Contract cleaners and warehouse staff need to wash and dry large hard floors without walking behind a machine. We are a specialist maker selling through dealers, and we want a ride-on floor scrubber-dryer. The driver sits aboard, lays clean water, scrubs and picks up the dirty water in one pass. He must see the floor ahead, and dealers must reach batteries, filters and wearing parts with ordinary tools.

The machine works indoors on wet, detergent-covered concrete and tile, at 5 to 40 °C, one shift a day. It moves between floors by goods lift and ramp. Dealers' chargers end in a two-pole 50 A battery connector. EN 60335-2-72 applies.

We weld and assemble in-house. Regional suppliers offer machining, sheet work, castings, plastics and rubber moulding, springs, coatings, wiring and electronics.

| Need | Target or limit |
|---|---|
| Yearly volume | 400 |
| Factory cost | about €5,500 |
| Supply and total motor rating | 24 V, 2,450 W |
| Run time per charge | 3.5 h |
| Scrubbed width | at least 750 mm |
| Coverage, without overlap or stops | at least 5,000 m²/h |
| Clean water | at least 120 L; the dirty side must hold more |
| Loads for strength | 900 N on the seat, 1,500 N of water |
| Ramp, fully loaded | 10 %, short climbs |
| Mass, batteries in, tanks empty | at most 360 kg |
| Size ready to work | at most 1,900 long, 1,400 wide, 1,500 mm high |
| Single door, drying gear taken off by hand | 1,050 mm |
| Aisle for a U-turn in one sweep | at most 2.4 m |
| Drying | no wet stripe, straight or turning |

## Design

I start with the weight. The machine is budgeted at 325 kg with batteries; with 150 kg of water and a 90 kg driver it weighs 565 kg, or 5.5 kN. A 10 % ramp takes 554 N, and rolling at 2 % another 111 N, so the tyres must push with 665 N on a wet floor.

**Which wheel pushes, and how it turns**

Three wheels stand firmly on uneven concrete without suspension. One driven and steered front wheel would be the cheapest layout. With the dirty tank full, though, I estimate only 1.6 kN on it, and at a wet friction of 0.4 it grips with about 640 N. That fails the ramp. The rear pair carries some 3.9 kN, so I drive the rear through a bought transaxle with a differential and a spring-applied brake. On 152 mm radius tyres the ramp asks 51 Nm per wheel; the unit gives 28 Nm continuously and 80 Nm for a short time. Its 124 rpm makes 7.1 km/h.

The front wheel then only steers. The wheelbase is 1,068 mm. With 45° of lock a U-turn needs about 3.5 m; with 80° it needs 2.15 m, so I take 80°. Turning the 50 mm tread on the spot takes roughly 0.6 × 2,100 N × 12.5 mm = 16 Nm, or 93 N at the rim of a 340 mm handwheel fixed straight to the fork. A 12-tooth pinion, a roller chain and a 30-tooth wheel bring that to 37 N and let the column stand ahead of the fork. Electric steering would add a motor and controls to the cost for no need. If the driver hauls with 200 N against the stop, the pinion shaft sees 34 Nm and the chain 1.85 kN.

A magnet ring on the pinion shaft and a Hall sensor beside it on the steering plate read the lock, for the speed and for the deck. The shaft turns up to 2.5 × 80° = 200° each way, and past 180° a one-turn sensor shows 160° or more to the other side. Everything beyond 160° / 2.5 = 64° of lock therefore counts as full lock, and so does a lost signal.

The fork's spindle runs in two 6205 bearings, 61 mm between centres. A side push of 1,000 N at the floor loads the lower one with 5.3 kN and bends the 25 mm spindle with 264 Nm / 1,534 mm³ = 172 MPa. I make the spindle of 16MnCr5 for margin over S235; its sharp shoulder there still needs a radius.

**Scrubbing 860 mm between the wheels**

One 750 mm disc would just fit in the 816 mm between the rear tyres and the front wheel, but its friction would twist the machine to one side. Two 430 mm discs turning opposite ways cancel that, take only 494 mm of length and scrub wider. Their centres are 428 mm apart across the machine, so their paths overlap by 2 mm. Side by side they would collide, so I stagger them by 64 mm, which leaves about 3 mm between them. The bristles splay, so 4 mm of wear opens a gap of about 3 mm between the paths; the centres must come closer across, with more stagger. The scrubbed width is 858 mm, and at 7.1 km/h that is 6,100 m²/h.

The deck, a bent 5 mm plate, weighs about 50 kg with its motors. I let it rest on the bristles: 245 N per brush, at a friction of 0.35 and a mean radius of 165 mm, asks 14 Nm of gearmotors rated at 24 Nm. Parallel links 250 mm long keep it level through 110 mm of lift. The actuator needs most force with the deck down, 490 N × 244 / 119.5 = 1,000 N, against a rated 1,500 N. A rigid connection would hang the deck from the screw, so a 14 mm slot lets it float about 14 mm each way.

If a skirt meets a sill squarely, the tyres can push with 1,050 N. With the sill 20 mm high and the pins 60 mm apart, the lower pin takes 2.9 kN. A 12 mm stainless pin bends to about 74 MPa there. A blow at one corner of the deck loads one end several times harder, which can pass the steel's yield of about 200 MPa; the pins must then be thicker, and this is to be tested. The same pin serves the squeegee's links and the tank's hinges.

**Drying behind the machine**

The curved squeegee wipes 1,150 mm and trails on castors. It swings 15° each way, centred by springs; slightly more would put the raised beam into a tyre. A second actuator lifts it 64 mm by a cable, which can only pull, so the beam still follows the floor. Two hand knobs free the beam. The beam is stainless because it lives in detergent, and its rubber blades hang on pegs for quick changing.

A 650 W fan draws through a standpipe, and a float shuts it at about 175 L. With the inlet blocked at 15 kPa, the 413 × 380 mm hatch is pressed down with 2.35 kN. The lid therefore has a double wall and bears on its seal, not on its hinge.

**Two tanks as the bodywork**

Welded tanks would need a seam round every wheel arch, pillar and recess. Injection tools this large can't be repaid by 400 machines a year. I have both tanks, the lid and the column shell rotationally moulded in polyethylene, with 6 mm tank walls. The lower tank wraps round the batteries; the upper one carries the seat and tilts 75° to the left, when empty, to open the bay.

Polyethylene creeps, so it doesn't carry the machine. Two 40 × 40 × 3 steel rails do. With 5 kN spread over a 1.07 m span, each sees 334 Nm / 4,660 mm³ = 72 MPa. Hollow pillars in the lower tank take the batteries and the footboard down to the chassis plate.

Frame parts are laser-cut or sawn S235, welded and powder coated, which needs jigs but no moulds or dies. Pins, shafts and bearing housings are turned. The rear wheels have glass-filled nylon centres moulded over steel hubs, with bonded tyres; for 800 wheels a year that tool is slow to repay, and I would compare it with a bought wheel.

**Current and water**

Two 12 V, 150 Ah lead-acid blocks stand under the upper tank. Traction, brushes and fan at their ratings draw 102 A. A 125 A fuse, a red disconnect and a main contactor feed the traction controller and the contactors for brushes and fan. Fuse, controller, contactors and the board that switches them sit on one tray behind a bowed stainless panel, which holds the disconnect, the charging connector and the breakers. Leads drop through a slot under the bridge or rise to the upper tank, with loops at the deck and at the tank hinge. Clean water falls through a tap with a strainer and a solenoid valve to both brushes. The suction hose pulls off before the tank tilts.

**Building it**

The frame is welded and coated first. Then come the fork, chain and steering sensor, actuators, links, deck, transaxle and wheels, all from open sides. The lower tank drops over them. Column, pedal, electrics and batteries follow, then the upper tank, and the squeegee last.

**Check against the brief**

- Voltage and power: met, 800 + 2 × 500 + 650 = 2,450 W at 24 V, not counting the two 60 W lift actuators, which run for seconds.
- Run time: missed in continuous scrubbing. At full load 150 Ah / 102 A gives at best 1.5 h. For 3.5 h the average must stay below 43 A, and the fan's 27 A with about 12 A per brush already passes that on the level, so 3.5 h needs pauses. Enough lead for full load would weigh 214 kg instead of 90 and break the mass limit; lithium would strain the cost. My question to the buyer, to be answered before release: will you pay for a lithium battery with 102 A × 3.5 h = 357 Ah of usable charge, or take the shorter run? Whether such a battery, which the model doesn't have, fits the bay and suits the dealers' chargers is to be checked first.
- Scrubbed width and coverage: met, 858 mm and 6,100 m²/h.
- Water: about 140 L clean by a block sum, 175 L dirty; both to be tested by filling.
- Strength: to be tested as a whole; the rails hold at 72 MPa, against 235 for S235. The upper tank, with water and driver, puts about 0.6 MPa on its four buffers; creep there is to be tested.
- Ramp: met for short climbs by peak torque, 80 Nm per wheel against 51; brake holding to be tested.
- Mass: not shown, as the 325 kg is a budget within a tenth of the 360 kg limit; the pieces' masses are to be summed, and the machine weighed.
- Size: met, 1,717 mm long (about 1,750 with the squeegee swung), 1,235 wide and 1,360 high.
- Door: met, 928 mm over the deck's latches with the beam off.
- U-turn: met, 2.15 m.
- View ahead: not shown; a short driver's sight line past the column is to be drawn.
- Access: wing nuts free the batteries, knobs the blades; reaching the tap's strainer from below is to be tried.
- Charging: two-pole 50 A connector fitted, its keying to be matched to the chargers.
- Wet floors, 5 to 40 °C: to be tested, once the closed bay's heat is worked out.
- Drying: straight ahead the blade passes the scrubbed 858 mm by 146 mm a side, but its wiping is to be tested; missed in tight turns. Beyond about 45° of lock the outer brush runs wide of the blade, by some 160 mm at full lock. Covering that needs a beam about 1,500 mm wide, over the limit. Instead, the board shuts the water valve and raises the deck when the steering sensor shows 25°. That is well short of 45°, as the blade reaches the wet floor later than the brushes, and the actuator first spends half a second on the 7 mm of its slot. That leaves tight turns unscrubbed; whether water already laid still leaves a stripe is to be tested, and if so the valve must shut sooner.
- EN 60335-2-72: to be tested. Tipping worries me most. With the mass 650 mm up and 230 mm inside the tipping line, it tips at 3.5 m/s², which at full speed is a path of 1.1 m radius. The driver can't be relied on to slow down, so the board caps the traction controller's speed by that same sensor, at about half the tipping acceleration: 7.1 km/h up to 25° of lock, falling to 5 km/h at 45° and to 1.5 km/h from 64° on. At full lock the mass, 0.31 m ahead of the rear axle, runs on a radius of 0.36 m, and √(1.75 × 0.36) = 0.8 m/s. The middle of the axle, whose speed the motor sets, runs on only 0.19 m, so it may do 0.8 × 0.19 / 0.36 = 0.42 m/s. But the motor slows the machine by only 1,050 N / 565 kg = 1.9 m/s², and from full speed that takes (1.97 − 0.42) / 1.9 = 0.8 s. A swerve that goes from 25° to full lock in less outruns the caps and could still tip it. The steering needs a damper that makes this last longer; the model has none yet. The caps are to be tested with such a swerve at full speed; if a wheel lifts, the top speed must come down, and the coverage is met down to 5.9 km/h.
- Cost: not costed; prices and hours are to be added up against the €5,500. Rotational moulding, lead-acid batteries, hand steering and steelwork without dies serve it.

design.py (build123d, millimetres) builds the pieces and their assembly, and ends with product, the parts list, where each made piece names the folder of its shop programs. Its other words: bodies: what moves as one, the first standing still; joins: how the copies of a body hold; joints: a tree, each at 0 in the pose drawn; stops: copies that meet at the end of a range; loops: pins that close a linkage; couples: gears, screws, belts and cables; rolls: how it runs on the floor; springs: their two ends; cables: drawn only; order: each copy with the way it comes from, and how far; show: about six seconds of the product at work; along: threaded on before the wire is fixed; carries: the load of its use; yearly: how many are made in a year; spec: the ratings, loads, sizes and flows of such a product; drives: what moves each axis. Part 1 of 4:

FILE: design.py
"""Ride-on twin-disc floor scrubber-dryer, 24 V. x runs forward, y to the driver's left, z up from the floor."""

import math
from functools import cache

from build123d import *


# ---------------------------------------------------------------- sizes of the mouldings
WALL, LID_WALL, COLUMN_WALL = 6, 4, 5
SEAM_Z, SEAM_GAP, FLOOR_Z, UNDER_Z, TANK_TOP = 661, 2, 392, 350, 1158
CORNER_X, CORNER_Y, BODY_R, BELT_R = -170, 250, 122, 147
BODY_Y, BELT_Y = CORNER_Y + BODY_R, CORNER_Y + BELT_R
BODY_REAR, BELT_REAR = CORNER_X - BODY_R, CORNER_X - BELT_R
FRONT_X, FRONT_R, FRONT_LEAN = 706, 1200, 5  # the bowed face under the seat
BELT_PLAN = [(1314, 0, 780), (1212, 329, 150), (700, BELT_Y, 600), (BELT_REAR, BELT_Y, BELT_R)]
RISE_AT, TUCK_Z, TUCK, NOSE_Z = (625, 330), 310, 0.17, 165
SIDE_STEP, SIDE_STEP_2, SIDE_POCKET = 355, 349, 336  # floors of the side reliefs
AXLE_X, WHEEL_R, WHEEL_Y, WHEEL_W, ARCH_R = -5, 152, 400, 90, 184
TUNNEL_PLAN = [(1235, 0, 500), (1190, 245, 60), (900, 295, 300), (-225, 295, 30), (-225, 170, 20), (-420, 170, 20)]
BAY_REAR, BAY_FRONT, BAY_Y, BAY_Z, WINDOW_Z = -240, 650, 184, 390, (412, 604)
SLOT_PLAN = [(707, 0, 600), (694, 165, 15), (636, 165, 15)]  # cable way under the bridge
EDGE_R, LID_R, COLUMN_R = 10, 6, 8
DUCT_AT, DUCT_D = (-170, 120), 70  # the fan's exhaust through the bay's floor
WELL_X, WELL_Y = (1108, 1204), 50
PROP_D, PROPS = 24, [(x, y) for x in (0, 180, 360, 800, 950) for y in (-95, 95)]  # hollow pillars that carry the batteries and the footboard down to the frame
TANK_LEAN, BAND_R = 5, 96
SEAT_Y, SEAT_DROP, BACK_LEAN, BACK_X, BACK_DEPTH = 232, 330, 9, 350, 50
SEAT_AT = (BACK_X - BACK_DEPTH / math.cos(math.radians(BACK_LEAN)) + SEAT_DROP * math.tan(math.radians(BACK_LEAN)), TANK_TOP - SEAT_DROP)
HATCH = (-183, 230, -190, 190, 50)  # the top opening
LID_Z, LID_Y, LID_PIN, LID_NOTCH = TANK_TOP + 4, 320, (333, 1182), 140
BEACON_X, BEACON_Z = 56, 1266
PINION_X, CARDAN_Z, RAKE = 1139, 450, 13
PINION_GAP = 75.5  # leaves the chain 1 mm of slack, more than the welded frame strays
STEER_X = PINION_X - PINION_GAP
COLUMN_Y, HEAD_Y, COLUMN_BACK, DASH_AT, DASH_SLOPE = 120, 170, 39, (970, 996), 31
COLUMN_MOUTH = [(1145, 10), (1195, 19)]  # four cuts of a hole saw open the column's foot
DASH_PLAN = [(8, 156, 8), (72, 156, 30), (134, 110, 10)]
DASH_SWITCHES = {"key": (40, -100), "horn": (84, -66), "direction": (84, 66), "stop": (44, 105), "display": (104, 0)}
LAMP_SCREWS, PEDAL_LEAD = [(-33, 0), (33, 0)], (1122, -COLUMN_Y, 414)
DASH_SCREWS = [(x, s * y) for x, y in ((22, 147), (112, 115)) for s in (-1, 1)]
INSERTS = {6: (9, 14), 8: (11, 18)}  # thread: diameter and length of the closed-end inserts
TANK_BOLTS = [(x, y) for x in (-150, 250, 860) for y in (-260, 260)]
HINGE_X, HINGE_Y, HINGE_SCREWS, TANK_TILT = (60, 560), 378, (50, 28), 75
LID_OPEN, LID_STOP_R, LID_SCREWS = 100, 19, [(270, -90), (270, 90)]
FAN_X, FAN_EARS, FAN_GAP, PIPE_D, CONDUIT_AT, CONDUIT_D = -138, 84, 3.5, 50, (378, 180), 25
STANDPIPE_L, INLET_Y, TANK_STAY = 400, -135, (-222, -150)  # the float shuts at about 175 L, before the water reaches the inlet
PAD_Y, PAD_T, BOARD_Y, BOARD_T, PAD_SCREW_Y, SEAT_SCREW_X, BACK_SCREW_Z = 222, 42, 150, 6, 128, 110, -211
PANEL_Y, PANEL_Z, PANEL_T, PANEL_SCREW_Y, PANEL_EDGE = 215, (404, 628), 1.5, 203, 14
STOP_AT, CHARGE_AT, METER_AT = (-60, 573), (-130, 570), (37, 475)
BREAKERS = [(-160, 496), (-105, 496), (-5, 520), (88, 520), (-5, 588), (88, 588)]
MAT_T, MAT_PITCH, MAT_SCREWS = 4, 30, [(x, s * y) for x, y in ((740, 318), (960, 288)) for s in (-1, 1)]
PEDAL_AT, PEDAL_PIN, PEDAL_SLOPE, PEDAL_SCREWS = (1058, -205), 22, 36.6, [(24, -47), (62, -47), (24, 47), (62, 47)]

# ---------------------------------------------------------------- sizes of the frame
CHASSIS_T, RAIL, RAIL_WALL, RAIL_Y, RAIL_X, CROSS_X = 4, 40, 3, 220, (-205, 1140), (360, 930)
RAIL_TOP = UNDER_Z - CHASSIS_T
RAIL_Z, RAIL_BOTTOM = RAIL_TOP - RAIL / 2, RAIL_TOP - RAIL
WEB_Y, WEB_T, LUG_Y, LUG_T, LUG_Z = 80, 6, 10.5, 5, 322
PAD_Z, AXLE_BOLTS, AXLE_T = 184, (38, 205), 8  # the transaxle's pads, their holes, and the brackets over them
CABLE_WAY = (645, 695, -150, 150, 15)
STOP_PIN_D, STOP_PIN_L = 25, 95
WELD_PLAY, PIN_PLAY = 0.25, 0.3

# ---------------------------------------------------------------- sizes of the wheels and the steering
RIM_R, WHEEL_WALL, HUB_D, HUB_Z, AXLE_D, CAP_D, SPOKES, SIPES = 134, 3.5, 44, (14, 68), 25, 70, 5, 90
FRONT_WHEEL_R, FORK_Y, FORK_T, CROWN_Z, CROWN_T = 100, 32, 6, 211, 8
STEER_LOCK, STEER_STOP_R, TAIL_Y, STEERING_PLATE_T = 80, 74, 10, 12
HEAD_Z, HEAD_D, HOUSING_Z, HOUSING_D = (256, 332), 65, (256, 326), 45
CHAIN_Z, CHAIN_PITCH, ROLLER_D, CHAIN_WHEEL_TEETH, PINION_TEETH, PINION_PIN_Z = 240, 9.525, 6.35, 30, 12, 250.5  # ISO 606 06B
STUB_X, STUB_TOP, POST_BOLTS_Z, POST_D, POST_WALL, POST_S, POST_BOSSES_S = 1183, 480, (420, 462), 50, 3, (42, 596), (200, 480)
CARDAN_HUB, CARDAN_PIN = 38, 28  # DIN 808 joint, 16 bore
DOWEL_SEAT = 4.97  # reamed under size, to grip a 5 mm dowel pin
HANDWHEEL_D, HANDWHEEL_S, HUB_S, KEY_S = 340, 668, (603, 637), 620
SENSOR_SCREWS = [(-18, -39), (18, -39)]  # from the pinion's axis

# ---------------------------------------------------------------- sizes of the brush deck, drawn raised
DECK_Z, DECK_T, DECK_EDGE = 168, 5, 28
DECK_HALF = [(312, 352), (400, 440), (715, 440), (830, 325)]
BRUSH_D, BRUSH_Z, BRUSHES_AT, PEG_R, MOTOR_BOLT_R, NOZZLE_R, VALVE_X = 430, 150, [(548, -214), (612, 214)], 45, 35, 85, 740
BRUSH_T, BRUSH_BACK, BRUSH_HUB = 40, 14, 12  # the brush, its back, and the hub under the drive plate
DECK_DROP = BRUSH_Z - BRUSH_T  # the bristles then give, and the skirts wipe
ARM_X, ARM_Z, DECK_LINK, DECK_BAR_AT = 235, (183, 243), 250, 70
LINK_R, LINK_T, LINK_Y, CROSS_BAR_D, PIVOT_D, CLEVIS_D = 18, 8, 70.5, 25, 12, 10
ACTUATOR_Y, LEVER_X, DECK_EYES, SQUEEGEE_EYES, SQUEEGEE_EYE_X, SADDLE_X = 30, 262, 262, 300, 234, 50
FLOAT_LINK, FLOAT_SLOT, FLOAT_HEEL = 44, 14, 10  # the lost motion between the deck's actuator and its lever
SIDE_X, SIDE_Y = (DECK_HALF[1][0] + DECK_HALF[2][0]) / 2, DECK_HALF[1][1]
SIDE_WING, SIDE_GAP, SIDE_FLOAT, SIDE_T, SIDE_HOLDER_T, SKIRT_T, SKIRT_Z, SIDE_BAND_Z, END_BAND_Z, BAND_W = 70, 3, 15, 3, 6, 4, 112, 135, 152, 14
STUD_Y, GUIDE_X, ADJUSTERS_X, SIDE_SCREWS_X, SIDE_SCREW_Z, CARRIER_Z, STUD_TOP = -22, 132, (-60, 45), (-115, 80), 160, 170, 236
END_WINGS = {"rear": 44, "front": 83}

# ---------------------------------------------------------------- sizes of the squeegee, drawn on the floor
BEAM_X, BEAM_R, BEAM_ARC, BEAM_Z, BEAM_T, BEAM_WALL, BEAM_WALL_Z = 325, (695, 765), 51, 78, 4, 3, 42
REAR_R, REAR_ARC, FORE_X, FORE_R, FORE_ARC, BLADE_T, HOLDER_T = 752, 49.7, 427, 810, 44, 4, 25  # the blades close in toward the tips
REAR_PEGS, FORE_PEGS, PEG_Z, PEG_SEAT = (-43, -12, 12, 43), (-31, -17, 17, 31), 66, 5.95
SPIGOT_R, SPIGOT_D, KNOB_R, KNOBS, ARM_KNOB, BUMPER_AT, CASTOR_AT, CASTOR_TRAIL, CASTOR_R = 730, 38, 738, (-38.5, -24, 24, 38.5), (-389, 150), (735, 49.3), (785, 36), 18, 30
ARM_PLATE_Z, ARM_PLATE_T, BRIDGE_Z, BUMPER_Z = 98, 5, 118, (91, 116)
SWING_X, SWING, SWING_STOP_R, SWING_Z, SLEEVE_Z = -105, 15, 50, 258, (201, 289)  # a little more swing, and the raised beam would meet a rear tyre
TRAIL_X, TRAIL_Z, TRAIL_LINK, TRAIL_BAR_AT, SQUEEGEE_LIFT, PULLEY_X, PULLEY_R = -145, (167, 222), 170, 60, 64, -235, 17
SPRING_ON_SWING, SPRING_ON_FRAME = (-157, 195), (-55, 222)  # x and z of the centring springs' holes

# ---------------------------------------------------------------- sizes of the electrics
BATTERY, BATTERY_X, BATTERY_GAP, PAN_T, CLAMP_RODS_X = (485, 170, 220), -60, 9, 2, (100, 260)
TRAY_X, TRAY_Y, TRAY_T, TRAY_TOP, TRAY_SCREWS = 442, 170, 4, 630, [(x, y) for x in (520, 560) for y in (-155, 155)]
CONTROLLER_AT, BOARD_AT, FUSE_AT, CONTACTORS_AT = (85, 575), (-90, 575), (125, 460), [(y, 455) for y in (-125, -55, 15)]
TERMINALS = {  # the middle of each keyed socket on the function board
    **{name: (x, -39) for name, x in (("supply", -51), ("fan coil", -36), ("brush coil", -24), ("main coil", -12), ("valve", 10), ("deck lift", 31), ("squeegee lift", 53))},
    **{name: (x, 39) for name, x in (("column", -30), ("tank", 18), ("traction", 42))},
}
PCB, PCB_HOLES, PCB_STAND = (140, 100, 1.6), [(x, y) for x in (-65, 0, 65) for y in (-45, 45)], 12


# ---------------------------------------------------------------- drawing aids
RIDGES, VALLEYS = 1, -1


def sin(degrees):
    return math.sin(math.radians(degrees))


def cos(degrees):
    return math.cos(math.radians(degrees))


def tan(degrees):
    return math.tan(math.radians(degrees))


def polar(radius, degrees, x=0, y=0):
    return x + radius * cos(degrees), y + radius * sin(degrees)


def both(half):
    """A whole outline from its half at +y."""
    return [*half, *[(p[0], -p[1], *p[2:]) for p in reversed(half) if p[1]]]


def oblong(x0, x1, y0, y1, r=0):
    return [(x0, y0, r), (x1, y0, r), (x1, y1, r), (x0, y1, r)]


def corners(points):
    """Each corner of an outline: its place, its radius, and the directions that lead to it and away from it."""
    spots = [Vector(p[0], p[1]) for p in points]
    for k, p in enumerate(points):
        yield spots[k], p[2] if len(p) > 2 else 0, (spots[k] - spots[k - 1]).normalized(), (spots[(k + 1) % len(spots)] - spots[k]).normalized()


def inset(points, by):
    """The outline moved inward by a distance, or outward if that is negative."""
    hand = math.copysign(1, sum(a[0] * b[1] - a[1] * b[0] for a, b in zip(points, [*points[1:], points[0]])))
    moved = []
    for at, r, a, b in corners(points):
        at += Vector(-a.Y - b.Y, a.X + b.X) * (hand * by / (1 + a.dot(b)))
        moved.append((at.X, at.Y, r and max(r - by * hand * math.copysign(1, a.cross(b).Z), 0)))
    return moved


def rim(points):
    """A closed wire through corners (x, y) or (x, y, radius)."""
    ends, edges = [], []
    for at, r, a, b in corners(points):
        turn = a.get_angle(b)
        ends.append((at - a * r * tan(turn / 2), at + b * r * tan(turn / 2), r and at + (b - a).normalized() * (r / cos(turn / 2) - r)))
    for k, (start, end, middle) in enumerate(ends):
        if (start - ends[k - 1][1]).length > 1e-5:
            edges.append(Edge.make_line(ends[k - 1][1], start))
        if (end - start).length > 1e-5:
            edges.append(Edge.make_three_point_arc(start, middle, end))
    return Wire(edges)


def sketch(points, plane=Plane.XY):
    return plane * Face(rim(points))


def along_z(points, z0, z1):
    """An outline in x and y, extruded from z0 to z1."""
    return Solid.extrude(sketch(points, Plane.XY.offset(z0)), (0, 0, z1 - z0))


def along_y(points, y0, y1):
    """An outline in x and z, extruded from y0 to y1."""
    return Solid.extrude(sketch(points, Plane.XZ.offset(-y0)), (0, y1 - y0, 0))


def along_x(points, x0, x1):
    """An outline in y and z, extruded from x0 to x1."""
    return Solid.extrude(sketch(points, Plane.YZ.offset(x0)), (x1 - x0, 0, 0))


def block(x0, x1, y0, y1, z0, z1, r=0):
    return along_z(oblong(x0, x1, y0, y1, r), z0, z1)


def rod(d, start, end):
    way = Vector(end) - Vector(start)
    return Solid.make_cylinder(d / 2, way.length, Plane(start, z_dir=way))


def turned(profile, degrees=360):
    """A profile of (radius, z) corners, revolved about z."""
    return Solid.revolve(sketch(profile, Plane.XZ), degrees, Axis.Z)


def tapered(points, *levels):
    """A ruled loft of one outline through levels (z, inset)."""
    return Solid.make_loft([Pos(0, 0, z) * rim(inset(points, by)) for z, by in levels], ruled=True)


def cut(*tools):
    add(list(tools), mode=Mode.SUBTRACT)


def trim(tool):
    add(tool, mode=Mode.INTERSECT)


def pair(shape):
    """A shape and its mirror image on the other side of the machine."""
    return shape, shape.mirror(Plane.XZ)


def behind(solid, point, normal, by=0):
    """What lies behind a plane, after the plane has moved along its normal."""
    return solid.split(Plane(point, z_dir=normal).offset(by), Keep.BOTTOM)


def creases(solid, where=lambda p: True, kind=0):
    """The edges at which two faces meet at an angle and whose middle passes the test: all, or only the RIDGES or VALLEYS."""
    sides = {}
    for face in solid.faces():
        for edge in face.edges():
            sides.setdefault(edge, []).append(face)
    found = []
    for edge, faces in sides.items():
        if len(faces) == 2 and where(p := edge @ 0.5):
            a, b = (face.normal_at(p) for face in faces)
            if a.get_angle(b) > 4 and kind * a.cross(b).dot(edge % 0.5) >= 0:
                found.append(edge)
    return found


def softened(solid, r, where=lambda p: True, kind=0):
    return solid.fillet(r, creases(solid, where, kind))


def relief(points, floor, w, y=BODY_Y):
    """The room of a sunk panel in the left side. points: (x, z, run of the ramp to the next point for 1 of depth), anticlockwise at the level y."""
    room = block(-600, 1000, floor - w, BODY_Y + 13, 300, 1300)
    for (x0, z0, run), (x1, z1, _) in zip(points, [*points[1:], points[0]]):
        room = behind(room, (x0, y, z0), Vector(z1 - z0, 0, x0 - x1).normalized() - Vector(0, run, 0), w)
    return room


def asin(ratio):
    return math.degrees(math.asin(ratio))


def around(radius, count, first=0):
    return [polar(radius, first + 360 * k / count) for k in range(count)]


def facing(at, way, x=None):
    """A place whose z points along a way."""
    return Location(Plane(at, x_dir=x, z_dir=way))


def bores(holes, plane=Plane.XY):
    """Through holes square to a plane: {diameter: spots}."""
    for d, spots in holes.items():
        with Locations(*[plane.location * Pos(*spot) for spot in spots]):
            Hole(d / 2)


def sockets(d, depth, places):
    """A hole that goes down from each place."""
    cut(*[place * rod(d, (0, 0, 0.5), (0, 0, -depth)) for place in places])


def hexagon(across, z0, z1):
    """A prism with chamfered corners, as on nuts and bolt heads."""
    r = across / 2
    return along_z(around(r / cos(30), 6), z0, z1) & turned([(0, z0), (r - 0.01, z0), (r * 1.2, z0 + r * 0.16), (r * 1.2, z1 - r * 0.16), (r - 0.01, z1), (0, z1)])


def strip(path, t, r):
    """The section of a sheet that lies to the left of a path and is bent to an inside radius."""
    near, far = [], []
    for k, (at, _, a, b) in enumerate(corners(path)):
        a, b = (b, b) if k == 0 else (a, a) if k == len(path) - 1 else (a, b)
        left = a.cross(b).Z
        other = at + Vector(-a.Y - b.Y, a.X + b.X) * (t / (1 + a.dot(b)))
        near.append((at.X, at.Y, left and r + t * (left > 0)))
        far.append((other.X, other.Y, left and r + t * (left < 0)))
    return [*near, *reversed(far)]


def hull(a, ra, b, rb):
    """A lever's outline round two circles."""
    a, b = Vector(*a), Vector(*b)
    turn = 90 - asin((ra - rb) / (b - a).length)
    way = (b - a).normalized()
    up, down = way.rotate(Axis.Z, turn), way.rotate(Axis.Z, -turn)
    return Face(Wire([Edge.make_three_point_arc(a + up * ra, a - way * ra, a + down * ra), Edge.make_line(a + down * ra, b + down * rb), Edge.make_three_point_arc(b + down * rb, b + way * rb, b + up * rb), Edge.make_line(b + up * rb, a + up * ra)]))


def curved(r0, r1, half, z0, z1):
    """A length of ring that lies evenly about -x."""
    return Rot(0, 0, 180 - half) * turned(oblong(r0, r1, z0, z1), 2 * half)


def piped(d, path, r):
    """A round bar along corners (x, y, z), bent to a radius."""
    with BuildLine() as line:
        FilletPolyline(*path, radius=r)
    return Solid.sweep(Face(Wire.make_circle(d / 2, Plane(path[0], z_dir=Vector(path[1]) - Vector(path[0])))), line.wire())


# ---------------------------------------------------------------- families of pieces
def plate(outline, t, holes=None):
    """A flat piece: an outline or a face, extruded from z = 0, with through holes."""
    with BuildPart() as p:
        extrude(sketch(outline) if isinstance(outline, list) else outline, t, dir=(0, 0, 1))
        bores(holes or {})
    return p.part


def spun(profile):
    """A round piece from its half section."""
    with BuildPart() as p:
        revolve(sketch(profile, Plane.XZ), Axis.Z)
    return p.part


def shaft(start, *steps, bore=(), lead=0.5):
    """A turned piece from z = start; each step of its outside and its bore is (diameter, the z at which it ends). Ends and high shoulders get a lead-in."""
    outer, inner, z = [], [], start
    sizes = [0, *[d for d, _ in steps], 0]
    for k, (d, end) in enumerate(steps):
        outer += [(d / 2 - lead, z), (d / 2, z + lead)] if lead and d - sizes[k] >= 3.9 else [(d / 2, z)]
        outer += [(d / 2, end - lead), (d / 2 - lead, end)] if lead and d - sizes[k + 2] >= 3.9 else [(d / 2, end)]
        z = end
    for k, (d, end) in enumerate(bore):
        inner += [(d / 2, bore[k - 1][1])] if k else [(d / 2 + lead, start), (d / 2, start + lead)]
        inner += [(d / 2, end)] if end < z else [(d / 2, end - lead), (d / 2 + lead, end)]
    return spun([*outer, *reversed(inner or [(0, start), (0, z)])])


def tube(d, wall, length):
    return spun(oblong(d / 2 - wall, d / 2, 0, length))


def box_section(w, h, wall, length):
    """Cold-formed hollow section, EN 10219, along z."""
    outline = oblong(-w / 2, w / 2, -h / 2, h / 2, 2 * wall)
    return plate(sketch(outline) - sketch(inset(outline, wall)), length)


def unit(*solids, less=()):
    """A bought unit's outside: its solids joined, less its holes."""
    with BuildPart() as p:
        add(list(solids))
        if less:
            cut(*less)
    return p.part


def upright(d, z0, z1, x=0, y=0):
    return rod(d, (x, y, z0), (x, y, z1))


def crosswise(d, y0, y1, x=0, z=0):
    return rod(d, (x, y0, z), (x, y1, z))


def lengthwise(d, x0, x1, y=0, z=0):
    return rod(d, (x0, y, z), (x1, y, z))


# ---------------------------------------------------------------- the skin; w is the depth under the outer face
FRONT = Pos(FRONT_X, 0, SEAM_Z) * Rot(0, -FRONT_LEAN, 0) * Pos(-FRONT_R, 0, 0)  # the axis of the bowed face
LEANING = Pos(CORNER_X, 0, SEAM_Z) * Rot(0, TANK_LEAN, 0)  # the upper tank's lines lean forward
BACK = Pos(BACK_X, 0, TANK_TOP) * Rot(0, -BACK_LEAN, 0)  # the face behind the driver
SHAFT = Pos(PINION_X, 0, CARDAN_Z) * Rot(0, -RAKE, 0)  # the handwheel's axis, from the universal joint
DASH = Pos(DASH_AT[0], 0, DASH_AT[1]) * Rot(0, -DASH_SLOPE, 0)


def bow(w):
    """All that lies behind the bowed face."""
    return FRONT * Rot(0, 0, 180) * Solid.make_cylinder(FRONT_R - w, 1400, Plane.XY.offset(-700))


def sill(x):
    """A point of the long ramp's lower edge on the solution tank."""
    return x, 494 - (x - 40) * tan(2)


def brow(x):
    """A point of the long ramp's upper edge on the recovery tank."""
    return x, 807 - (x + 140) * tan(TANK_LEAN)


def step(z):
    """A point of the slanted step that crosses the seam."""
    return 168 - (z - SEAM_Z) * tan(18), z


def belt_top(w):
    """The block under the seat, the bumper belt's ramps and the footboard, before the belt's outline trims them."""
    tower = softened(along_z(inset(oblong(BODY_REAR, 900, -BODY_Y, BODY_Y, BODY_R), w), 300, SEAM_Z - w) & bow(w), 22 - w, lambda v: v.X > 600 and 310 < v.Z < 600)
    rear = [rim(inset(oblong(BELT_REAR - 0.2 * w, 400, -BELT_Y, BELT_Y, BELT_R), by + 1.12 * w)).transform_geometry(Matrix([[1, 0, 0, 0], [0, 1, 0, 0], [-0.45, 0, 1, 326 + 2.2 * by]])) for by in (-70, 40)]
    side = along_y([(-400, 140), (660, 140), (660, 378), (-400, 420)], -430, 430)
    nose = softened(tapered(both([(1348, 0, 560), *BELT_PLAN[1:]]), (140, -286 + 1.64 * w), (FLOOR_Z - w, 42 + 0.34 * w)), 20 - w, lambda v: v.Z > FLOOR_Z - w - 0.1)
    for s in (1, -1):
        side = behind(side, (RISE_AT[0], s * BELT_Y, RISE_AT[1]), (0.036, s * 1.4, 1), -w)
        nose = behind(nose, (RISE_AT[0], s * BELT_Y, RISE_AT[1]), (-0.4, s * 1.4, 1), -w)
    nose = softened(nose, 20 - w, lambda v: 500 < v.X < 800 and 300 < v.Z < FLOOR_Z - 1 - w and abs(v.Y) > 300, RIDGES)
    roof = softened(side.fuse(nose).clean(), 20 + w, lambda v: abs(v.X - RISE_AT[0]) < 8 and abs(v.Y) > 370, VALLEYS)
    return softened(roof.fuse(tower).clean().fuse(Solid.make_loft(rear, ruled=True)).clean(), 8 + w, lambda v: v.Z > 350 and abs(v.Y) < 380, VALLEYS)


@cache
def solution_skin(w=0):
    foot, top = sill(step(sill(225)[1])[0]), SEAM_Z + 60
    with BuildPart() as p:
        add(belt_top(w))
        trim(tapered(both(BELT_PLAN), (140, w + TUCK * (TUCK_Z - 140)), (TUCK_Z, w), (700, w)))
        # three sunk panels, one inside the other
        cut(*pair(relief([(*sill(40), 1.6), (*sill(900), 0), (900, top, 0), (-218, top, 1.1)], SIDE_STEP, w)))
        cut(*pair(relief([(*foot, 1.6), (*sill(900), 0), (900, top, 0), (*step(top), 1.3)], SIDE_STEP_2, w)))
        cut(*pair(relief([(*foot, 1.6), (*sill(580), 1.3), (452, 644, 1.3), (*step(670), 1.3)], SIDE_POCKET, w)))
        # the lower edge, the wheel arches and the tunnel for the frame
        cut(along_y(inset([(-500, 60), (-500, 226), (202, 226, 20), (242, 264, 25), (778, 248, 30), (886, NOSE_Z, 40), (1120, NOSE_Z, 500), (1400, 212), (1400, 60)], -w), -500, 500))
        cut(rod(2 * (ARCH_R + w), (AXLE_X, -500, WHEEL_R), (AXLE_X, 500, WHEEL_R)))
        cut(softened(along_z(inset(both(TUNNEL_PLAN), -w), 100, UNDER_Z + w), 10 + w, lambda v: v.Z > UNDER_Z - 1))
        # the battery bay, which runs out under a bridge to the panel; cable way, exhaust duct and steering well
        bay = [(BAY_REAR, BAY_Z), (590, BAY_Z, 20), (612, WINDOW_Z[0], 20), (800, WINDOW_Z[0]), (800, WINDOW_Z[1]), (BAY_FRONT, WINDOW_Z[1], 14), (BAY_FRONT, 800), (BAY_REAR, 800)]
        cut(softened(along_y(inset(bay, -w), -BAY_Y - w, BAY_Y + w), 8 + w, lambda v: v.X < 790 and v.Z < 790))
        cut(rod(DUCT_D + 2 * w, (*DUCT_AT, 300), (*DUCT_AT, 430)), *[along_z(inset(plan, -w), 300, 430) for plan in (both(SLOT_PLAN), oblong(*WELL_X, -WELL_Y, WELL_Y, 15))])
        cut(*[upright(PROP_D + 2 * w, 300, 430, x, y) for x, y in PROPS])
    return p.part


def swept_round(profile, w):
    """A profile of (radius, height) run round the upper tank's rear corners and along its sides."""
    face = (sketch(inset(profile, w), Plane.YZ) & sketch(oblong(0, 500, -400, 900), Plane.YZ)).faces()[0]
    box = face.bounding_box()
    with BuildPart() as p:
        add(pair(Pos(0, CORNER_Y) * Solid.extrude(face, (1100, 0, 0))))
        add(pair(Pos(0, CORNER_Y) * Solid.revolve(face, 90, Axis.Z)))
        add(Pos(0, CORNER_Y) * Solid.extrude(Rot(0, 0, 90) * face, (0, -2 * CORNER_Y, 0)))
        add(block(0, 1100, -CORNER_Y, CORNER_Y, box.min.Z, box.max.Z))
    return LEANING * p.part


@cache
def recovery_skin(w=0):
    def back(z, depth=0):
        return BACK_X - depth / cos(BACK_LEAN) + (TANK_TOP - z) * tan(BACK_LEAN), z

    with BuildPart() as p:
        add(swept_round([(-50, -60), (BODY_R, -60), (BODY_R - 11, 455, 170), (48, 565), (-50, 565)], w))
        trim(along_y(inset([(-400, SEAM_Z + SEAM_GAP), (900, SEAM_Z + SEAM_GAP), (900, 802), (*back(892), 60), back(TANK_TOP), (-400, TANK_TOP)], w), -500, 500))
        trim(bow(w))
        fillet(creases(p.part, lambda v: v.X > 600 and v.Z > 800 and abs(v.Y) < 100), 32 - w)
        fillet(creases(p.part, lambda v: v.X > 340 and 700 < v.Z < TANK_TOP - 10 and abs(v.Y) > 250), 22 - w)
        # the sunk band round the rear, and its hooked ends
        band = LEANING * block(-200, 600, -450, 450, 270, 460) - swept_round([(-50, 200), (150, 200), (150, 257), (BAND_R, 322), (BAND_R, 404), (150, 490), (150, 520), (-50, 520)], w)
        cut(*pair(behind(band & block(-500, 500, 300, 500, 700, 1300), (147, 360, 1066), (cos(20), -1.2, sin(20)), w)), band & block(-500, -100, -320, 320, 700, 1300))
        cut(*pair(relief([(76, 868, 1.3), (147 + 211 * tan(20), 855, 1.2), (147 + 60 * tan(20), 1006, 0), (18, 1006, 1)], CORNER_Y + BAND_R, w, 360)))
        # the upper halves of the sunk panels, and the grip
        cut(*pair(softened(relief([(-148, 600, 0), (900, 600, 0), (*brow(900), 1.4), (*brow(-140), 1)], SIDE_STEP, w), 60 + w, lambda v: v.X < 0 and v.Z > 750 and SIDE_STEP + 2 < v.Y < BODY_Y + 5)))
        cut(*pair(relief([(*step(600), 0), (900, 600, 0), (*brow(900), 1.4), (*brow(step(783)[0]), 1.3)], SIDE_STEP_2, w)))
        cut(softened(along_y(inset([(-10, 645), (154, 645), (118, 695), (24, 695)], -w), -420, -315 + w), 6 + w))
        # the seat's recess
        cut(softened(along_y(inset([polar(550, -TANK_LEAN, *SEAT_AT), (900, 1300), back(1300, BACK_DEPTH), SEAT_AT], -w), -SEAT_Y - w, SEAT_Y + w), 10 + w))
    return p.part


@cache
def lid_skin(w=0):
    with BuildPart() as p:
        # the crown: sections at (x, drop)
        loft([sketch(inset([(-460, 1100), (460, 1100), (460, 1158 - drop), (0, 1286 - drop, 850), (-460, 1158 - drop)], w), Plane.YZ.offset(x)) for x, drop in ((-240, 16), (70, 0), (380, 18))])
        trim(tapered(both([(355, LID_Y - 10, 45), (-208, LID_Y + 8, 85)]), (LID_Z + w, w), (LID_Z + 12 - 0.2 * w, w), (1280, 36 + 1.06 * w)))
        add(Pos(BEACON_X, 0) * Rot(0, 0, 45) * turned([(0, 1220), (135 - 1.6 * w, 1220), (76 - 0.35 * w, BEACON_Z - w), (0, BEACON_Z - w)]))
        cut(along_y(inset([(331, LID_Z - 10), (400, LID_Z - 10), (400, LID_Z + 59)], -w), -400, 400))  # room to swing past the tank's edge
        cut(softened(block(LID_PIN[0] - 36 - w, 420, -LID_NOTCH - w, LID_NOTCH + w, 1100, 1209 + w), 4 + w))
    return p.part


@cache
def column_skin(w=0):
    def back(z):
        return PINION_X - COLUMN_BACK / cos(RAKE) - (z - CARDAN_Z) * tan(RAKE), z

    flank = sketch(inset([(300, 300), (1281, 300), (1230, 720, 3000), (1120, 1120), (300, 1120)], 1.77 * w), Plane.XZ)
    with BuildPart() as p:
        add(along_y(inset([(1088, FLOOR_Z), (1268, FLOOR_Z), (1228, 720, 3000), (1150, 1011), polar(142, DASH_SLOPE, *DASH_AT), DASH_AT, back(950), (*back(530), 200)], w), -200, 200))
        # the two bevelled flanks of its front
        for tool in pair(Solid.extrude(Pos(190, -38, 0) * flank, (-350, 240, 0)).fuse(block(800, 1400, -250, -38, 310, 1100))):
            trim(tool)
        # the wide head over the slim stem
        trim(Pos(1020, 0, 940) * Rot(0, 9, 0) * along_x(inset([(y, z, *r) for z, y, *r in both([(-700, COLUMN_Y), (-60, COLUMN_Y, 30), (0, HEAD_Y, 12), (250, HEAD_Y)])], w), -200, 450))
    return p.part


def solution_shape(w=0):
    """The solution tank's skin with its edges blended. Powder gathers in a ridge, so the room's radius is a little more than the even wall gives."""
    skin = softened(solution_skin(w), 60 - w, lambda v: abs(v.Z - TUCK_Z) < 0.1, RIDGES)
    for extra, where in (
        (0.8, lambda v: abs(v.Y) < 200 and 400 < v.Z < 640 and v.X > FRONT_X - 6 - w + (SEAM_Z - v.Z) * tan(FRONT_LEAN) - v.Y**2 / (2 * FRONT_R)),  # window
        (1.5, lambda v: v.Z < 300 or abs(v.X - AXLE_X) < 100 and v.Z < 345 or v.X < -300 and abs(v.Y) < 180 and v.Z < 360),  # lower edge and wheel arches
        (1.7, lambda v: 345 < v.Z < 400 and abs(v.Y) < 174 and -250 < v.X < 1215),  # ways through the floor
        (0.8, lambda v: 400 < v.Z < 420 and abs(v.Y) < 174 and 600 < v.X < 720),
        (1.5, lambda v: abs(v.Y) > (340 if v.X > 640 else 358) and 460 < v.Z < 650 and v.X > -160),  # sunk panels
        (1.5, lambda v: 325 < abs(v.Y) < 351 and 520 < v.Z < 635 and 260 < v.X < 600),
        (1.5, lambda v: abs(abs(v.Y) + w - SIDE_STEP) < 0.1 and 520 < v.Z < 630 and v.X > 150),
        (1.5, lambda v: 320 < v.Z < 472 and (abs(v.Y) > 374 or v.X > 900 and (abs(v.Y) > 100 or v.X > 1240) or v.X < -250 and v.Z > 400)),  # belt
        (1.2, lambda v: v.Z > SEAM_Z - w - 0.1),  # seam
    ):
        skin = softened(skin, EDGE_R - w + extra * bool(w), where, RIDGES)
    for floor in (SIDE_POCKET, SIDE_STEP):
        skin = softened(skin, 6 + w, lambda v: abs(abs(v.Y) + w - floor) < 0.1 and 500 < v.Z < 630, VALLEYS)
    return skin


# ---------------------------------------------------------------- places that follow from the sizes
UP, DOWN, AHEAD, ASTERN, LEFT, RIGHT = (0, 0, 1), (0, 0, -1), (1, 0, 0), (-1, 0, 0), (0, 1, 0), (0, -1, 0)
SIDES = (-1, 1)  # right, then left
ON_EDGE = Rot(90, 0, 0)  # stands a plate up: its outline in x and z, its thickness toward -y
ABOUT = Rot(0, 0, 180)
REAR = LEANING * Pos(-BODY_R, 0, -60) * Rot(0, math.degrees(math.atan(11 / 515)), 0)  # the upper tank's rear face is x = 0
SEAT = Pos(SEAT_AT[0], 0, SEAT_AT[1]) * Rot(0, TANK_LEAN, 0)
BACK_REST = BACK * Pos(-BACK_DEPTH, 0, 0) * Rot(0, 90, 0)  # x runs down the recess, z out of it
TRAY = facing((TRAY_X + TRAY_T, 0, 0), AHEAD, LEFT)  # x to the left, y up
DECK_ANGLE, TRAIL_ANGLE = asin(DECK_DROP / 2 / DECK_LINK), asin(SQUEEGEE_LIFT / 2 / TRAIL_LINK)
DECK_PINS = [polar(DECK_LINK, DECK_ANGLE, ARM_X, z) for z in ARM_Z]
DECK_BARS = [polar(at, DECK_ANGLE, ARM_X, z) for at, z in zip((DECK_BAR_AT, DECK_LINK - DECK_BAR_AT), ARM_Z)]
TRAIL_PINS = [polar(TRAIL_LINK, 180 + TRAIL_ANGLE, TRAIL_X, z) for z in TRAIL_Z]
FLOAT_X = LEVER_X - FLOAT_LINK
DECK_EYE_X = FLOAT_X - DECK_EYES
LEVER_LOWERED = Vector(LEVER_X - ARM_X, LUG_Z - ARM_Z[0]).rotate(Axis.Z, -2 * DECK_ANGLE) + Vector(ARM_X, ARM_Z[0])
DECK_STROKE = math.dist((LEVER_LOWERED.X, LEVER_LOWERED.Y), (DECK_EYE_X, LUG_Z)) - DECK_EYES - FLOAT_LINK
STEER_STOPS = [polar(STEER_STOP_R, s * (180 - STEER_LOCK - asin((TAIL_Y + STOP_PIN_D / 2) / STEER_STOP_R))) for s in SIDES]
CASTORS, BUMPERS = ([polar(r, 180 - s * angle, BEAM_X) for s in SIDES] for r, angle in (CASTOR_AT, BUMPER_AT))
BLADE_KNOBS = [polar(KNOB_R, 180 - angle, BEAM_X) for angle in KNOBS]
CARRIERS = [Pos(SIDE_X, -SIDE_Y, 0) * ABOUT, Pos(SIDE_X, SIDE_Y, 0)]  # y points outward
BEAM_TOP, ARM_PLATE_TOP, MAT_TOP = BEAM_Z + BEAM_T, ARM_PLATE_Z + ARM_PLATE_T, FLOOR_Z + MAT_T
TANK_FOOT, HINGE_Z, BATTERY_TOP = SEAM_Z + SEAM_GAP, SEAM_Z + SEAM_GAP / 2, BAY_Z + PAN_T + BATTERY[2]


def spot(place, x=0, y=0, z=0):
    return list((place * Pos(x, y, z)).position)


def on_bow(y, z, out=PANEL_T):
    """A place on the bowed face or on the panel over it: x to the left, y up, z out."""
    return FRONT * Rot(0, 0, asin(y / FRONT_R)) * facing((FRONT_R + out, 0, z - SEAM_Z), AHEAD, LEFT)


def flanking(x, y, z, t):
    """Two plates on edge, y from the middle plane."""
    return [Pos(x, -y, z) * ON_EDGE, Pos(x, y + t, z) * ON_EDGE]


def sunk(places, by):
    return [place * Pos(0, 0, -by) for place in places]


PANEL_SCREWS = [on_bow(s * PANEL_SCREW_Y, z) for s in SIDES for z in (PANEL_Z[0] + PANEL_EDGE, PANEL_Z[1] - PANEL_EDGE)]
PEDAL = Pos(*PEDAL_AT, MAT_TOP)
HINGE_FLOORS = dict(zip(HINGE_X, (SIDE_STEP, SIDE_STEP_2)))
HINGE_SEATS = {s: [facing((x + e * HINGE_SCREWS[0], y, HINGE_Z + s * HINGE_SCREWS[1]), LEFT, AHEAD) for x, y in HINGE_FLOORS.items() for e in SIDES] for s in SIDES}
BUFFERS = [Pos(x, y, SEAM_Z) for x in (-120, 560) for y in (-270, 270)]
FILLER, TAP = facing((330, SIDE_POCKET, 575), LEFT, ASTERN), facing((185, 295, 266), RIGHT, AHEAD)
VENT = Pos(330, 300, SEAM_Z)  # lets the tank fill above the neck's opening
DRAIN_PLUG = Pos(1166, -277, NOSE_Z + 46 * 47 / 280) * Rot(0, 180 - math.degrees(math.atan(47 / 280)), 0)
LEVEL_ELBOWS = [facing((x, 150, z), ASTERN, way) for x, z, way in ((BELT_REAR, 395, UP), (BODY_REAR, 630, DOWN))]
FAN_SEATS = [facing((FAN_X + x, y, TANK_FOOT), DOWN) for x, y in around(FAN_EARS, 3, 30)]
INLET = LEANING * facing((-BAND_R, INLET_Y, 363), ASTERN, DOWN)
DRAIN, DRAIN_LOOP, DRAIN_OFF = REAR * facing((0, -75, 88), ASTERN, DOWN), (350, 180), 34  # the loop's drop and width, and its distance from the wall
DRAIN_CLIP = DRAIN * Pos(-150, -DRAIN_LOOP[1] + 10, 0)
SEAT_SCREWS = [SEAT * Pos(SEAT_SCREW_X, s * PAD_SCREW_Y) for s in SIDES]
BACK_SCREWS = [BACK_REST * Pos(-BACK_SCREW_Z, s * PAD_SCREW_Y) for s in SIDES]
# the eyes of the two stay cords: in the bay's floor, under the upper tank, and under the lid
STAY_EYES = [Pos(*TANK_STAY, BAY_Z), facing((*TANK_STAY, TANK_FOOT), DOWN, AHEAD), facing((0, INLET_Y, LID_Z), DOWN, LEFT)]
LID_PINS = [facing((x, s * LID_NOTCH, LID_PIN[1]), (0, -s, 0), AHEAD) for x in (LID_PIN[0], LID_PIN[0] - LID_STOP_R) for s in SIDES]  # the pivots, then the stops
BEACON = Pos(BEACON_X, 0, BEACON_Z)
COLUMN_SCREWS = [SHAFT * facing((-COLUMN_BACK, 0, s), ASTERN) for s in POST_BOSSES_S]
HEADLAMP = Pos(1268, 0, FLOOR_Z) * Rot(0, 90 - math.degrees(math.atan(40 / (720 - FLOOR_Z))), 0) * Pos(-64, 0)
BODY_INSERTS = {
    8: [*[facing((x, y, UNDER_Z), DOWN) for x, y in TANK_BOLTS], *[Pos(x, 0, BAY_Z) for x in CLAMP_RODS_X]],
    6: [*[Pos(x, y, BAY_Z) for x, y in TRAY_SCREWS], *[Pos(x, y, FLOOR_Z) for x, y in MAT_SCREWS], *[PEDAL * Pos(x, y, -MAT_T) for x, y in PEDAL_SCREWS], *sunk(PANEL_SCREWS, PANEL_T), *HINGE_SEATS[-1], STAY_EYES[0]],
}
TANK_INSERTS = [*HINGE_SEATS[1], *FAN_SEATS, *SEAT_SCREWS, *BACK_SCREWS, *[Pos(x, y, TANK_TOP) for x, y in LID_SCREWS], DRAIN_CLIP * Pos(-22, 0), STAY_EYES[1]]
LID_INSERTS = [*LID_PINS, STAY_EYES[2]]
# the holes that are drilled after moulding: (diameter, depth, places)
SOLUTION_HOLES = [*[(*INSERTS[size], places) for size, places in BODY_INSERTS.items()], (10, 12, BUFFERS), (50, 10, [FILLER]), (28, 10, [TAP, DRAIN_PLUG]), (12, 12, LEVEL_ELBOWS), (3, 8, [VENT])]
RECOVERY_HOLES = [(*INSERTS[6], TANK_INSERTS), (38, 10, [INLET, DRAIN]), (PIPE_D + WELD_PLAY, 10, [facing((FAN_X, 0, TANK_FOOT), DOWN)]), (CONDUIT_D + WELD_PLAY, 175, [facing((*CONDUIT_AT, TANK_FOOT), DOWN)])]
LID_HOLES = [(*INSERTS[6], LID_INSERTS), (*INSERTS[8], [BEACON]), (8, 8, [BEACON * Pos(35, 0)]), (20, 8, [facing((x, y, LID_Z), DOWN) for x, y in [*LID_SCREWS, (275, CONDUIT_AT[1])]])]
COLUMN_INSERTS = [*[DASH * Pos(*at) for at in DASH_SCREWS], *[HEADLAMP * Pos(*at) for at in LAMP_SCREWS]]
DASH_HOLE = (Axis(SHAFT.position, SHAFT.z_axis.direction).intersect(Plane(DASH)) - DASH.position).length
COLUMN_HOLES = [
    *[(6.6, 8, COLUMN_SCREWS), (64, 8, [facing((x, y, FLOOR_Z), DOWN) for x, y in both(COLUMN_MOUTH)]), (8, 8, [facing(PEDAL_LEAD, RIGHT)])],
    *[(40, 9, [HEADLAMP]), (62, 8, [DASH * Pos(DASH_HOLE, 0)]), (*INSERTS[6], COLUMN_INSERTS)],
    *[(54 if name == "display" else 40, 8, [DASH * Pos(*at)]) for name, at in DASH_SWITCHES.items()],
]


# ---------------------------------------------------------------- the mouldings
@cache
def solution_tank_moulding():
    return solution_shape() - solution_shape(WALL)


@cache
def recovery_tank_moulding():
    return softened(recovery_skin(), EDGE_R, kind=RIDGES) - softened(recovery_skin(WALL), EDGE_R - WALL, kind=RIDGES)


@cache
def lid_moulding():
    return softened(lid_skin(), LID_R, kind=RIDGES) - softened(lid_skin(LID_WALL), LID_R - LID_WALL, kind=RIDGES)


@cache
def column_moulding():
    return softened(column_skin(), COLUMN_R, kind=RIDGES) - softened(column_skin(COLUMN_WALL), COLUMN_R - COLUMN_WALL + 0.5, kind=RIDGES)


def trimmed(moulding, holes, *openings):
    with BuildPart() as p:
        add(moulding)
        for hole in holes:
            sockets(*hole)
        if openings:
            cut(*openings)
    return p.part


def make_solution_tank():
    return trimmed(solution_tank_moulding(), SOLUTION_HOLES)


def make_recovery_tank():
    return trimmed(recovery_tank_moulding(), RECOVERY_HOLES, along_z(oblong(*HATCH), TANK_TOP - 10, TANK_TOP + 1))


def make_lid():
    return trimmed(lid_moulding(), LID_HOLES)


def make_column_shell():
    return trimmed(column_moulding(), COLUMN_HOLES)


def pad(outline, wells, *grooves):
    """A skinned foam pad on its board, with a well for each screw."""
    with BuildPart() as p:
        add(tapered(outline, (0, 0), (PAD_T - BOARD_T, 2)))
        fillet(p.faces().sort_by(Axis.Z)[-1].edges(), 12)
        cut(*[Pos(x, y) * turned([(0, 0), (8, 0), (9, PAD_T), (0, PAD_T)]) for x, y in wells], *grooves)
    return p.part


def seam(*points):
    """A moulded seam in a pad's face, along a line through points."""
    top = PAD_T - BOARD_T
    path = Edge.make_spline([Vector(x, y, top) for x, y in points])
    return Solid.sweep(Plane(path @ 0, x_dir=UP, z_dir=path % 0) * sketch([(2, -4), (-4, -2), (-4, 2), (2, 4)]), path)


def make_seat_pad():
    seams = [seam((40, s * 100), (380, s * 100)) for s in SIDES]
    return pad(both([(358, 0, 1100), (318, PAD_Y, 20), (52, PAD_Y, 20)]), [(SEAT_SCREW_X, s * PAD_SCREW_Y) for s in SIDES], *seams)


def make_back_pad():
    seams = [*[seam((-5, s * 150), (120, s * 112), (315, s * 106)) for s in SIDES], seam((118, -112), (142, 0), (118, 112))]
    return pad(oblong(6, 302, -PAD_Y, PAD_Y, 20), [(-BACK_SCREW_Z, s * PAD_SCREW_Y) for s in SIDES], *seams)


def make_seat_board():
    return plate(oblong(60, 312, -BOARD_Y - 50, BOARD_Y + 50, 20), BOARD_T, {6.6: [(SEAT_SCREW_X, s * PAD_SCREW_Y) for s in SIDES]})


def make_back_board():
    return plate(oblong(16, 292, -BOARD_Y, BOARD_Y, 20), BOARD_T, {6.6: [(-BACK_SCREW_Z, s * PAD_SCREW_Y) for s in SIDES]})


def make_floor_mat():
    """Moulded rubber with a herringbone tread."""
    outline = both([(1084, 124, 10), (1222, 124, 8), (1172, 272, 70), (690, 336)])
    feet = [*MAT_SCREWS, *[(PEDAL_AT[0] + x, PEDAL_AT[1] + y) for x, y in PEDAL_SCREWS]]
    with BuildPart() as p:
        extrude(sketch(outline), MAT_T, dir=UP, taper=2)
        cut(Pos(0, 0, -FLOOR_Z) * bow(-10))
        bars = [Pos(x, y, MAT_T) * Rot(0, 0, 40 if row % 2 else -40) for x in range(755, 1030, MAT_PITCH) for row, y in enumerate(range(-285, 286, MAT_PITCH)) if abs(y) < 300 - (x - 755) * 0.11]
        add([place * tapered(oblong(-3, 3, -16, 16), (0, 0), (1.5, 0.8)) for place in bars])
        bores({7: feet})
    return p.part


def make_panel():
    """Rolled stainless cover of the electrics, about the bowed face's axis."""
    local = lambda y, z: FRONT.inverse() * on_bow(y, z, 3)
    with BuildPart() as p:
        add(ABOUT * curved(FRONT_R, FRONT_R + PANEL_T, asin(PANEL_Y / FRONT_R), *[z - SEAM_Z for z in PANEL_Z]))
        sockets(6.6, 5, sunk([FRONT.inverse() * place for place in PANEL_SCREWS], -1))
        sockets(12.3, 5, [local(*at) for at in BREAKERS])
        sockets(22.3, 5, [local(*STOP_AT), local(*METER_AT)])
        sockets(5.5, 5, [local(STOP_AT[0], STOP_AT[1] + s * 22) for s in SIDES])
        cut(local(*CHARGE_AT) * block(-8.5, 8.5, -18.5, 18.5, -5, 0))  # takes an SB50 plug
    return p.part


def make_dashboard():
    *switches, display = DASH_SWITCHES.values()
    return plate(both(DASH_PLAN), 2, {56: [(DASH_HOLE, 0)], 6.6: DASH_SCREWS, 22.3: switches, 40.4: [display]})


def make_lid_bracket():
    """Carries the lid's pivots; a finger on each ear catches a stop pin just past upright. The origin lies on the tank's top under the axis."""
    t, y, rise = 3, LID_NOTCH - 2, LID_PIN[1] - TANK_TOP
    finger = [polar(off, 90 - LID_OPEN, *polar(r, 180 - LID_OPEN, 0, rise)) for r, off in ((19, 13), (23, 4), (12, 4))]
    with BuildPart() as p:
        add(along_x(strip([(-y, 2 * rise), (-y, 0), (y, 0), (y, 2 * rise)], t, t), -31, 20))
        trim(along_y([(-31, 0), (3, 0), (3, 8), (14, rise - 4), *finger, (-11, rise + 11, 10), (-12, rise - 7, 4), (-31, 14)], -y, y))
        add(along_z(both([(-31, y - 2 * t - 4), (-78, y - 2 * t - 4, 10)]), 0, t))
        bores({6.6: [(x - LID_PIN[0], y) for x, y in LID_SCREWS]})
        bores({8.3: [(0, rise)]}, Plane.XZ)
    return p.part


HINGE_T = 3


def make_hinge_leaf():
    """The upper leaf, about the hinge's axis; turned over it is the lower one. The tail of an ear meets the other leaf and ends the tilt."""
    t, wall, (x, z), end = HINGE_T, SIDE_STEP - HINGE_Y, HINGE_SCREWS, WEB_Y + WEB_T
    tail = polar(30, TANK_TILT - 90 - asin((-wall - t - 1.3 - 5) / 30))
    ear = sketch([(wall, z - 12), (-13, z - 12), (-13, 0), (13, 0), (-10, z + 12), (wall, z + 12)]) + hull((0, 0), 13, tail, 5)
    with BuildPart() as p:
        extrude(sketch(strip([(-end, 40), (-end, wall), (end - t - 0.5, wall), (end - t - 0.5, 40)], t, t)), 50, both=True)
        trim(Solid.extrude(Plane.YZ.offset(-end) * ear.faces()[0], (2 * end, 0, 0)))
        bores({6.6: [(s * x, z) for s in SIDES]}, Plane.XZ)
        bores({PIVOT_D + PIN_PLAY: [(0, 0)]}, Plane.YZ)
    return p.part


def make_hinge_packer():
    return plate(oblong(-65, 65, -12, 12, 4), SIDE_STEP - SIDE_STEP_2, {6.6: [(s * HINGE_SCREWS[0], 0) for s in SIDES]})


def make_standpipe():
    return tube(PIPE_D, 3, STANDPIPE_L)


def make_conduit():
    return tube(CONDUIT_D, 2.5, 170)


def make_fan_gasket():  # the fan squeezes it by a third
    return tube(110, 26, 5)


def make_tray():
    """Carries the electrics; the origin is the middle of its heel."""
    with BuildPart() as p:
        add(along_y(strip([(0, TRAY_TOP - BAY_Z), (0, 0), (135, 0)], TRAY_T, TRAY_T), -TRAY_Y, TRAY_Y))
        bores({6.6: [(x - TRAY_X, y) for x, y in TRAY_SCREWS]})
        bores({4: [(y, z - BAY_Z) for y, z in UNIT_SCREWS], 4.2: [(BOARD_AT[0] + y, BOARD_AT[1] + z - BAY_Z) for y, z in PCB_HOLES]}, Plane.YZ)
    return p.part

CONTROLLER_HOLES, CONTACTOR_HOLES, FUSE_HOLES = [(x, y) for x in (-68, 68) for y in (-40, 40)], [(-28, -15), (28, 15)], [(0, -45), (0, 45)]
UNIT_SCREWS = [(y + a, z + b) for places, holes in (([CONTROLLER_AT], CONTROLLER_HOLES), (CONTACTORS_AT, CONTACTOR_HOLES), ([FUSE_AT], FUSE_HOLES)) for y, z in places for a, b in holes]


def make_function_board():
    return plate(oblong(-PCB[0] / 2, PCB[0] / 2, -PCB[1] / 2, PCB[1] / 2), PCB[2], {3.2: PCB_HOLES})


def make_battery_pan():
    """The origin is the middle of the batteries' rear end."""
    t, x, y = PAN_T, BATTERY[0] + 0.5, BATTERY[1] + BATTERY_GAP / 2 + 0.5
    with BuildPart() as p:
        add(along_y(strip([(-0.5 - t, 25), (-0.5 - t, 0), (x + t, 0), (x + t, 25)], t, t), t + 2 - y, y - t - 2))
        add(along_x(strip([(-y - t, 25), (-y - t, 0), (y + t, 0), (y + t, 25)], t, t), t + 1.5, x - t - 2))
        bores({8.5: [(at - BATTERY_X, 0) for at in CLAMP_RODS_X]})
    return p.part


def make_battery_clamp():
    half = (CLAMP_RODS_X[1] - CLAMP_RODS_X[0]) / 2
    return plate(oblong(-half - 30, half + 30, -35, 35, 10), 4, {9: [(-half, 0), (half, 0)]})


# ---------------------------------------------------------------- the frame
def make_chassis_plate():
    with BuildPart() as p:
        extrude(sketch(both([(-305, 150, 15), (-210, 150, 10), (-210, 275, 15), (900, 275, 100), (1135, 240, 10), (1135, 130, 10), (1000, 130, 30)])), CHASSIS_T, dir=UP)
        cut(along_z(oblong(*CABLE_WAY), 0, CHASSIS_T))
        bores({9: TANK_BOLTS, DUCT_D: [DUCT_AT], 4: [(SADDLE_X, ACTUATOR_Y + s * 28) for s in SIDES]})
    return p.part


def make_rail():
    return box_section(RAIL, RAIL, RAIL_WALL, RAIL_X[1] - RAIL_X[0])


def make_cross_member():
    return box_section(RAIL, RAIL, RAIL_WALL, 2 * RAIL_Y - RAIL)


def make_rear_cross_member():
    """Takes the squeegee's post and stop pin, and passes its lift cable; z runs from the left rail."""
    middle = RAIL_Y - RAIL / 2
    with BuildPart() as p:
        add(make_cross_member())
        bores({STOP_PIN_D + WELD_PLAY: [(0, middle), (0, middle + SWING_STOP_R)]}, Plane.XZ)
        bores({20: [(0, middle - ACTUATOR_Y)]}, Plane.YZ)
    return p.part


def make_hanger_web():
    """Hangs the deck's arms between two cross members; the origin is the lower pivot."""
    x0, x1, top = SWING_X + RAIL / 2 - ARM_X, CROSS_X[0] - RAIL / 2 - ARM_X, RAIL_TOP - ARM_Z[0]
    return plate([(x0, top), (x0, top - RAIL), (-22, 72, 30), (-22, -20, 18), (22, -20, 18), (x1, top - RAIL), (x1, top)], WEB_T, {PIVOT_D + PIN_PLAY: [(0, z - ARM_Z[0]) for z in ARM_Z], 16: [(DECK_EYE_X - ARM_X, LUG_Z - ARM_Z[0])]})


def make_axle_bracket():
    """The left one; the origin lies on the transaxle's pad, between the bolts."""
    y = RAIL_Y + RAIL / 2 + AXLE_T - AXLE_BOLTS[1]
    with BuildPart() as p:
        add(along_x(strip([(-25, 0), (y, 0), (y, RAIL_TOP - 10 - PAD_Z)], AXLE_T, 12), -60, 60))
        bores({11: [(s * AXLE_BOLTS[0], 0) for s in SIDES]})
        bores({6: [(s * (SPRING_ON_FRAME[0] - AXLE_X), SPRING_ON_FRAME[1] - PAD_Z) for s in SIDES]}, Plane.XZ)
    return p.part


def make_steering_plate():
    edge = RAIL_Y + RAIL / 2 - 8
    holes = {HEAD_D + WELD_PLAY: [(0, 0)], HOUSING_D + WELD_PLAY: [(PINION_GAP, 0)], STOP_PIN_D + WELD_PLAY: STEER_STOPS, 4: [(PINION_GAP + x, y) for x, y in SENSOR_SCREWS]}
    return plate(both([(-60, edge, 8), (70, edge, 20), (145, 45, 20)]), STEERING_PLATE_T, holes)


def bearing_housing(d, z, seat, width, waist):
    length = z[1] - z[0]
    return shaft(0, (d, length), bore=[(seat, width), (waist, length - width), (seat, length)])


def make_head_tube():
    return bearing_housing(HEAD_D, HEAD_Z, 51.98, 15, 46)  # two 6205, seats N7


def make_pinion_housing():
    return bearing_housing(HOUSING_D, HOUSING_Z, 31.98, 9, 28)  # two 6002, seats N7


def make_stop_pin():
    return spun(oblong(0, STOP_PIN_D / 2, 0, STOP_PIN_L))


def make_post_stub():
    """Solid bar, so that the post's bolts clamp."""
    with BuildPart() as p:
        extrude(sketch(oblong(-15, 15, -POST_D / 2, POST_D / 2)), STUB_TOP - RAIL_BOTTOM, dir=UP)
        bores({11: [(0, z - RAIL_BOTTOM) for z in POST_BOLTS_Z]}, Plane.XZ)
    return p.part


def make_lug():
    return plate([(-14, RAIL_TOP - LUG_Z), (-14, -14, 14), (14, -14, 14), (14, RAIL_TOP - LUG_Z)], LUG_T, {CLEVIS_D + PIN_PLAY: [(0, 0)]})


def make_swing_post():
    """The origin is the middle of its lower end, which is tapped M8."""
    shoulder = SLEEVE_Z[1] - SLEEVE_Z[0] + 2.3
    with BuildPart() as p:
        add(shaft(0, (24.95, shoulder), (35, RAIL_BOTTOM - SLEEVE_Z[0] + 1.3), (STOP_PIN_D, RAIL_TOP - SLEEVE_Z[0])))
        cut(upright(8, 0, 20), upright(6.8, 0, 25))
    return p.part


# ---------------------------------------------------------------- the rear wheels; z runs outward from the tyre's inner face
def wheel_face(w):
    """The dished face with its five pockets, and all that lies behind it."""
    floor, hub = 74 - w, 88 - w
    cone = turned([(0, 60), (RIM_R, 60), (RIM_R, floor), (124, floor), (40, hub), (0, hub)])
    pocket = [(46, -10, 9), (140, -42), (140, 42), (46, 10, 9)]
    return cone - [Rot(0, 0, 360 * k / SPOKES) * tapered(pocket, (floor, 1 - w), (floor + 16, -2 - w)) for k in range(SPOKES)]
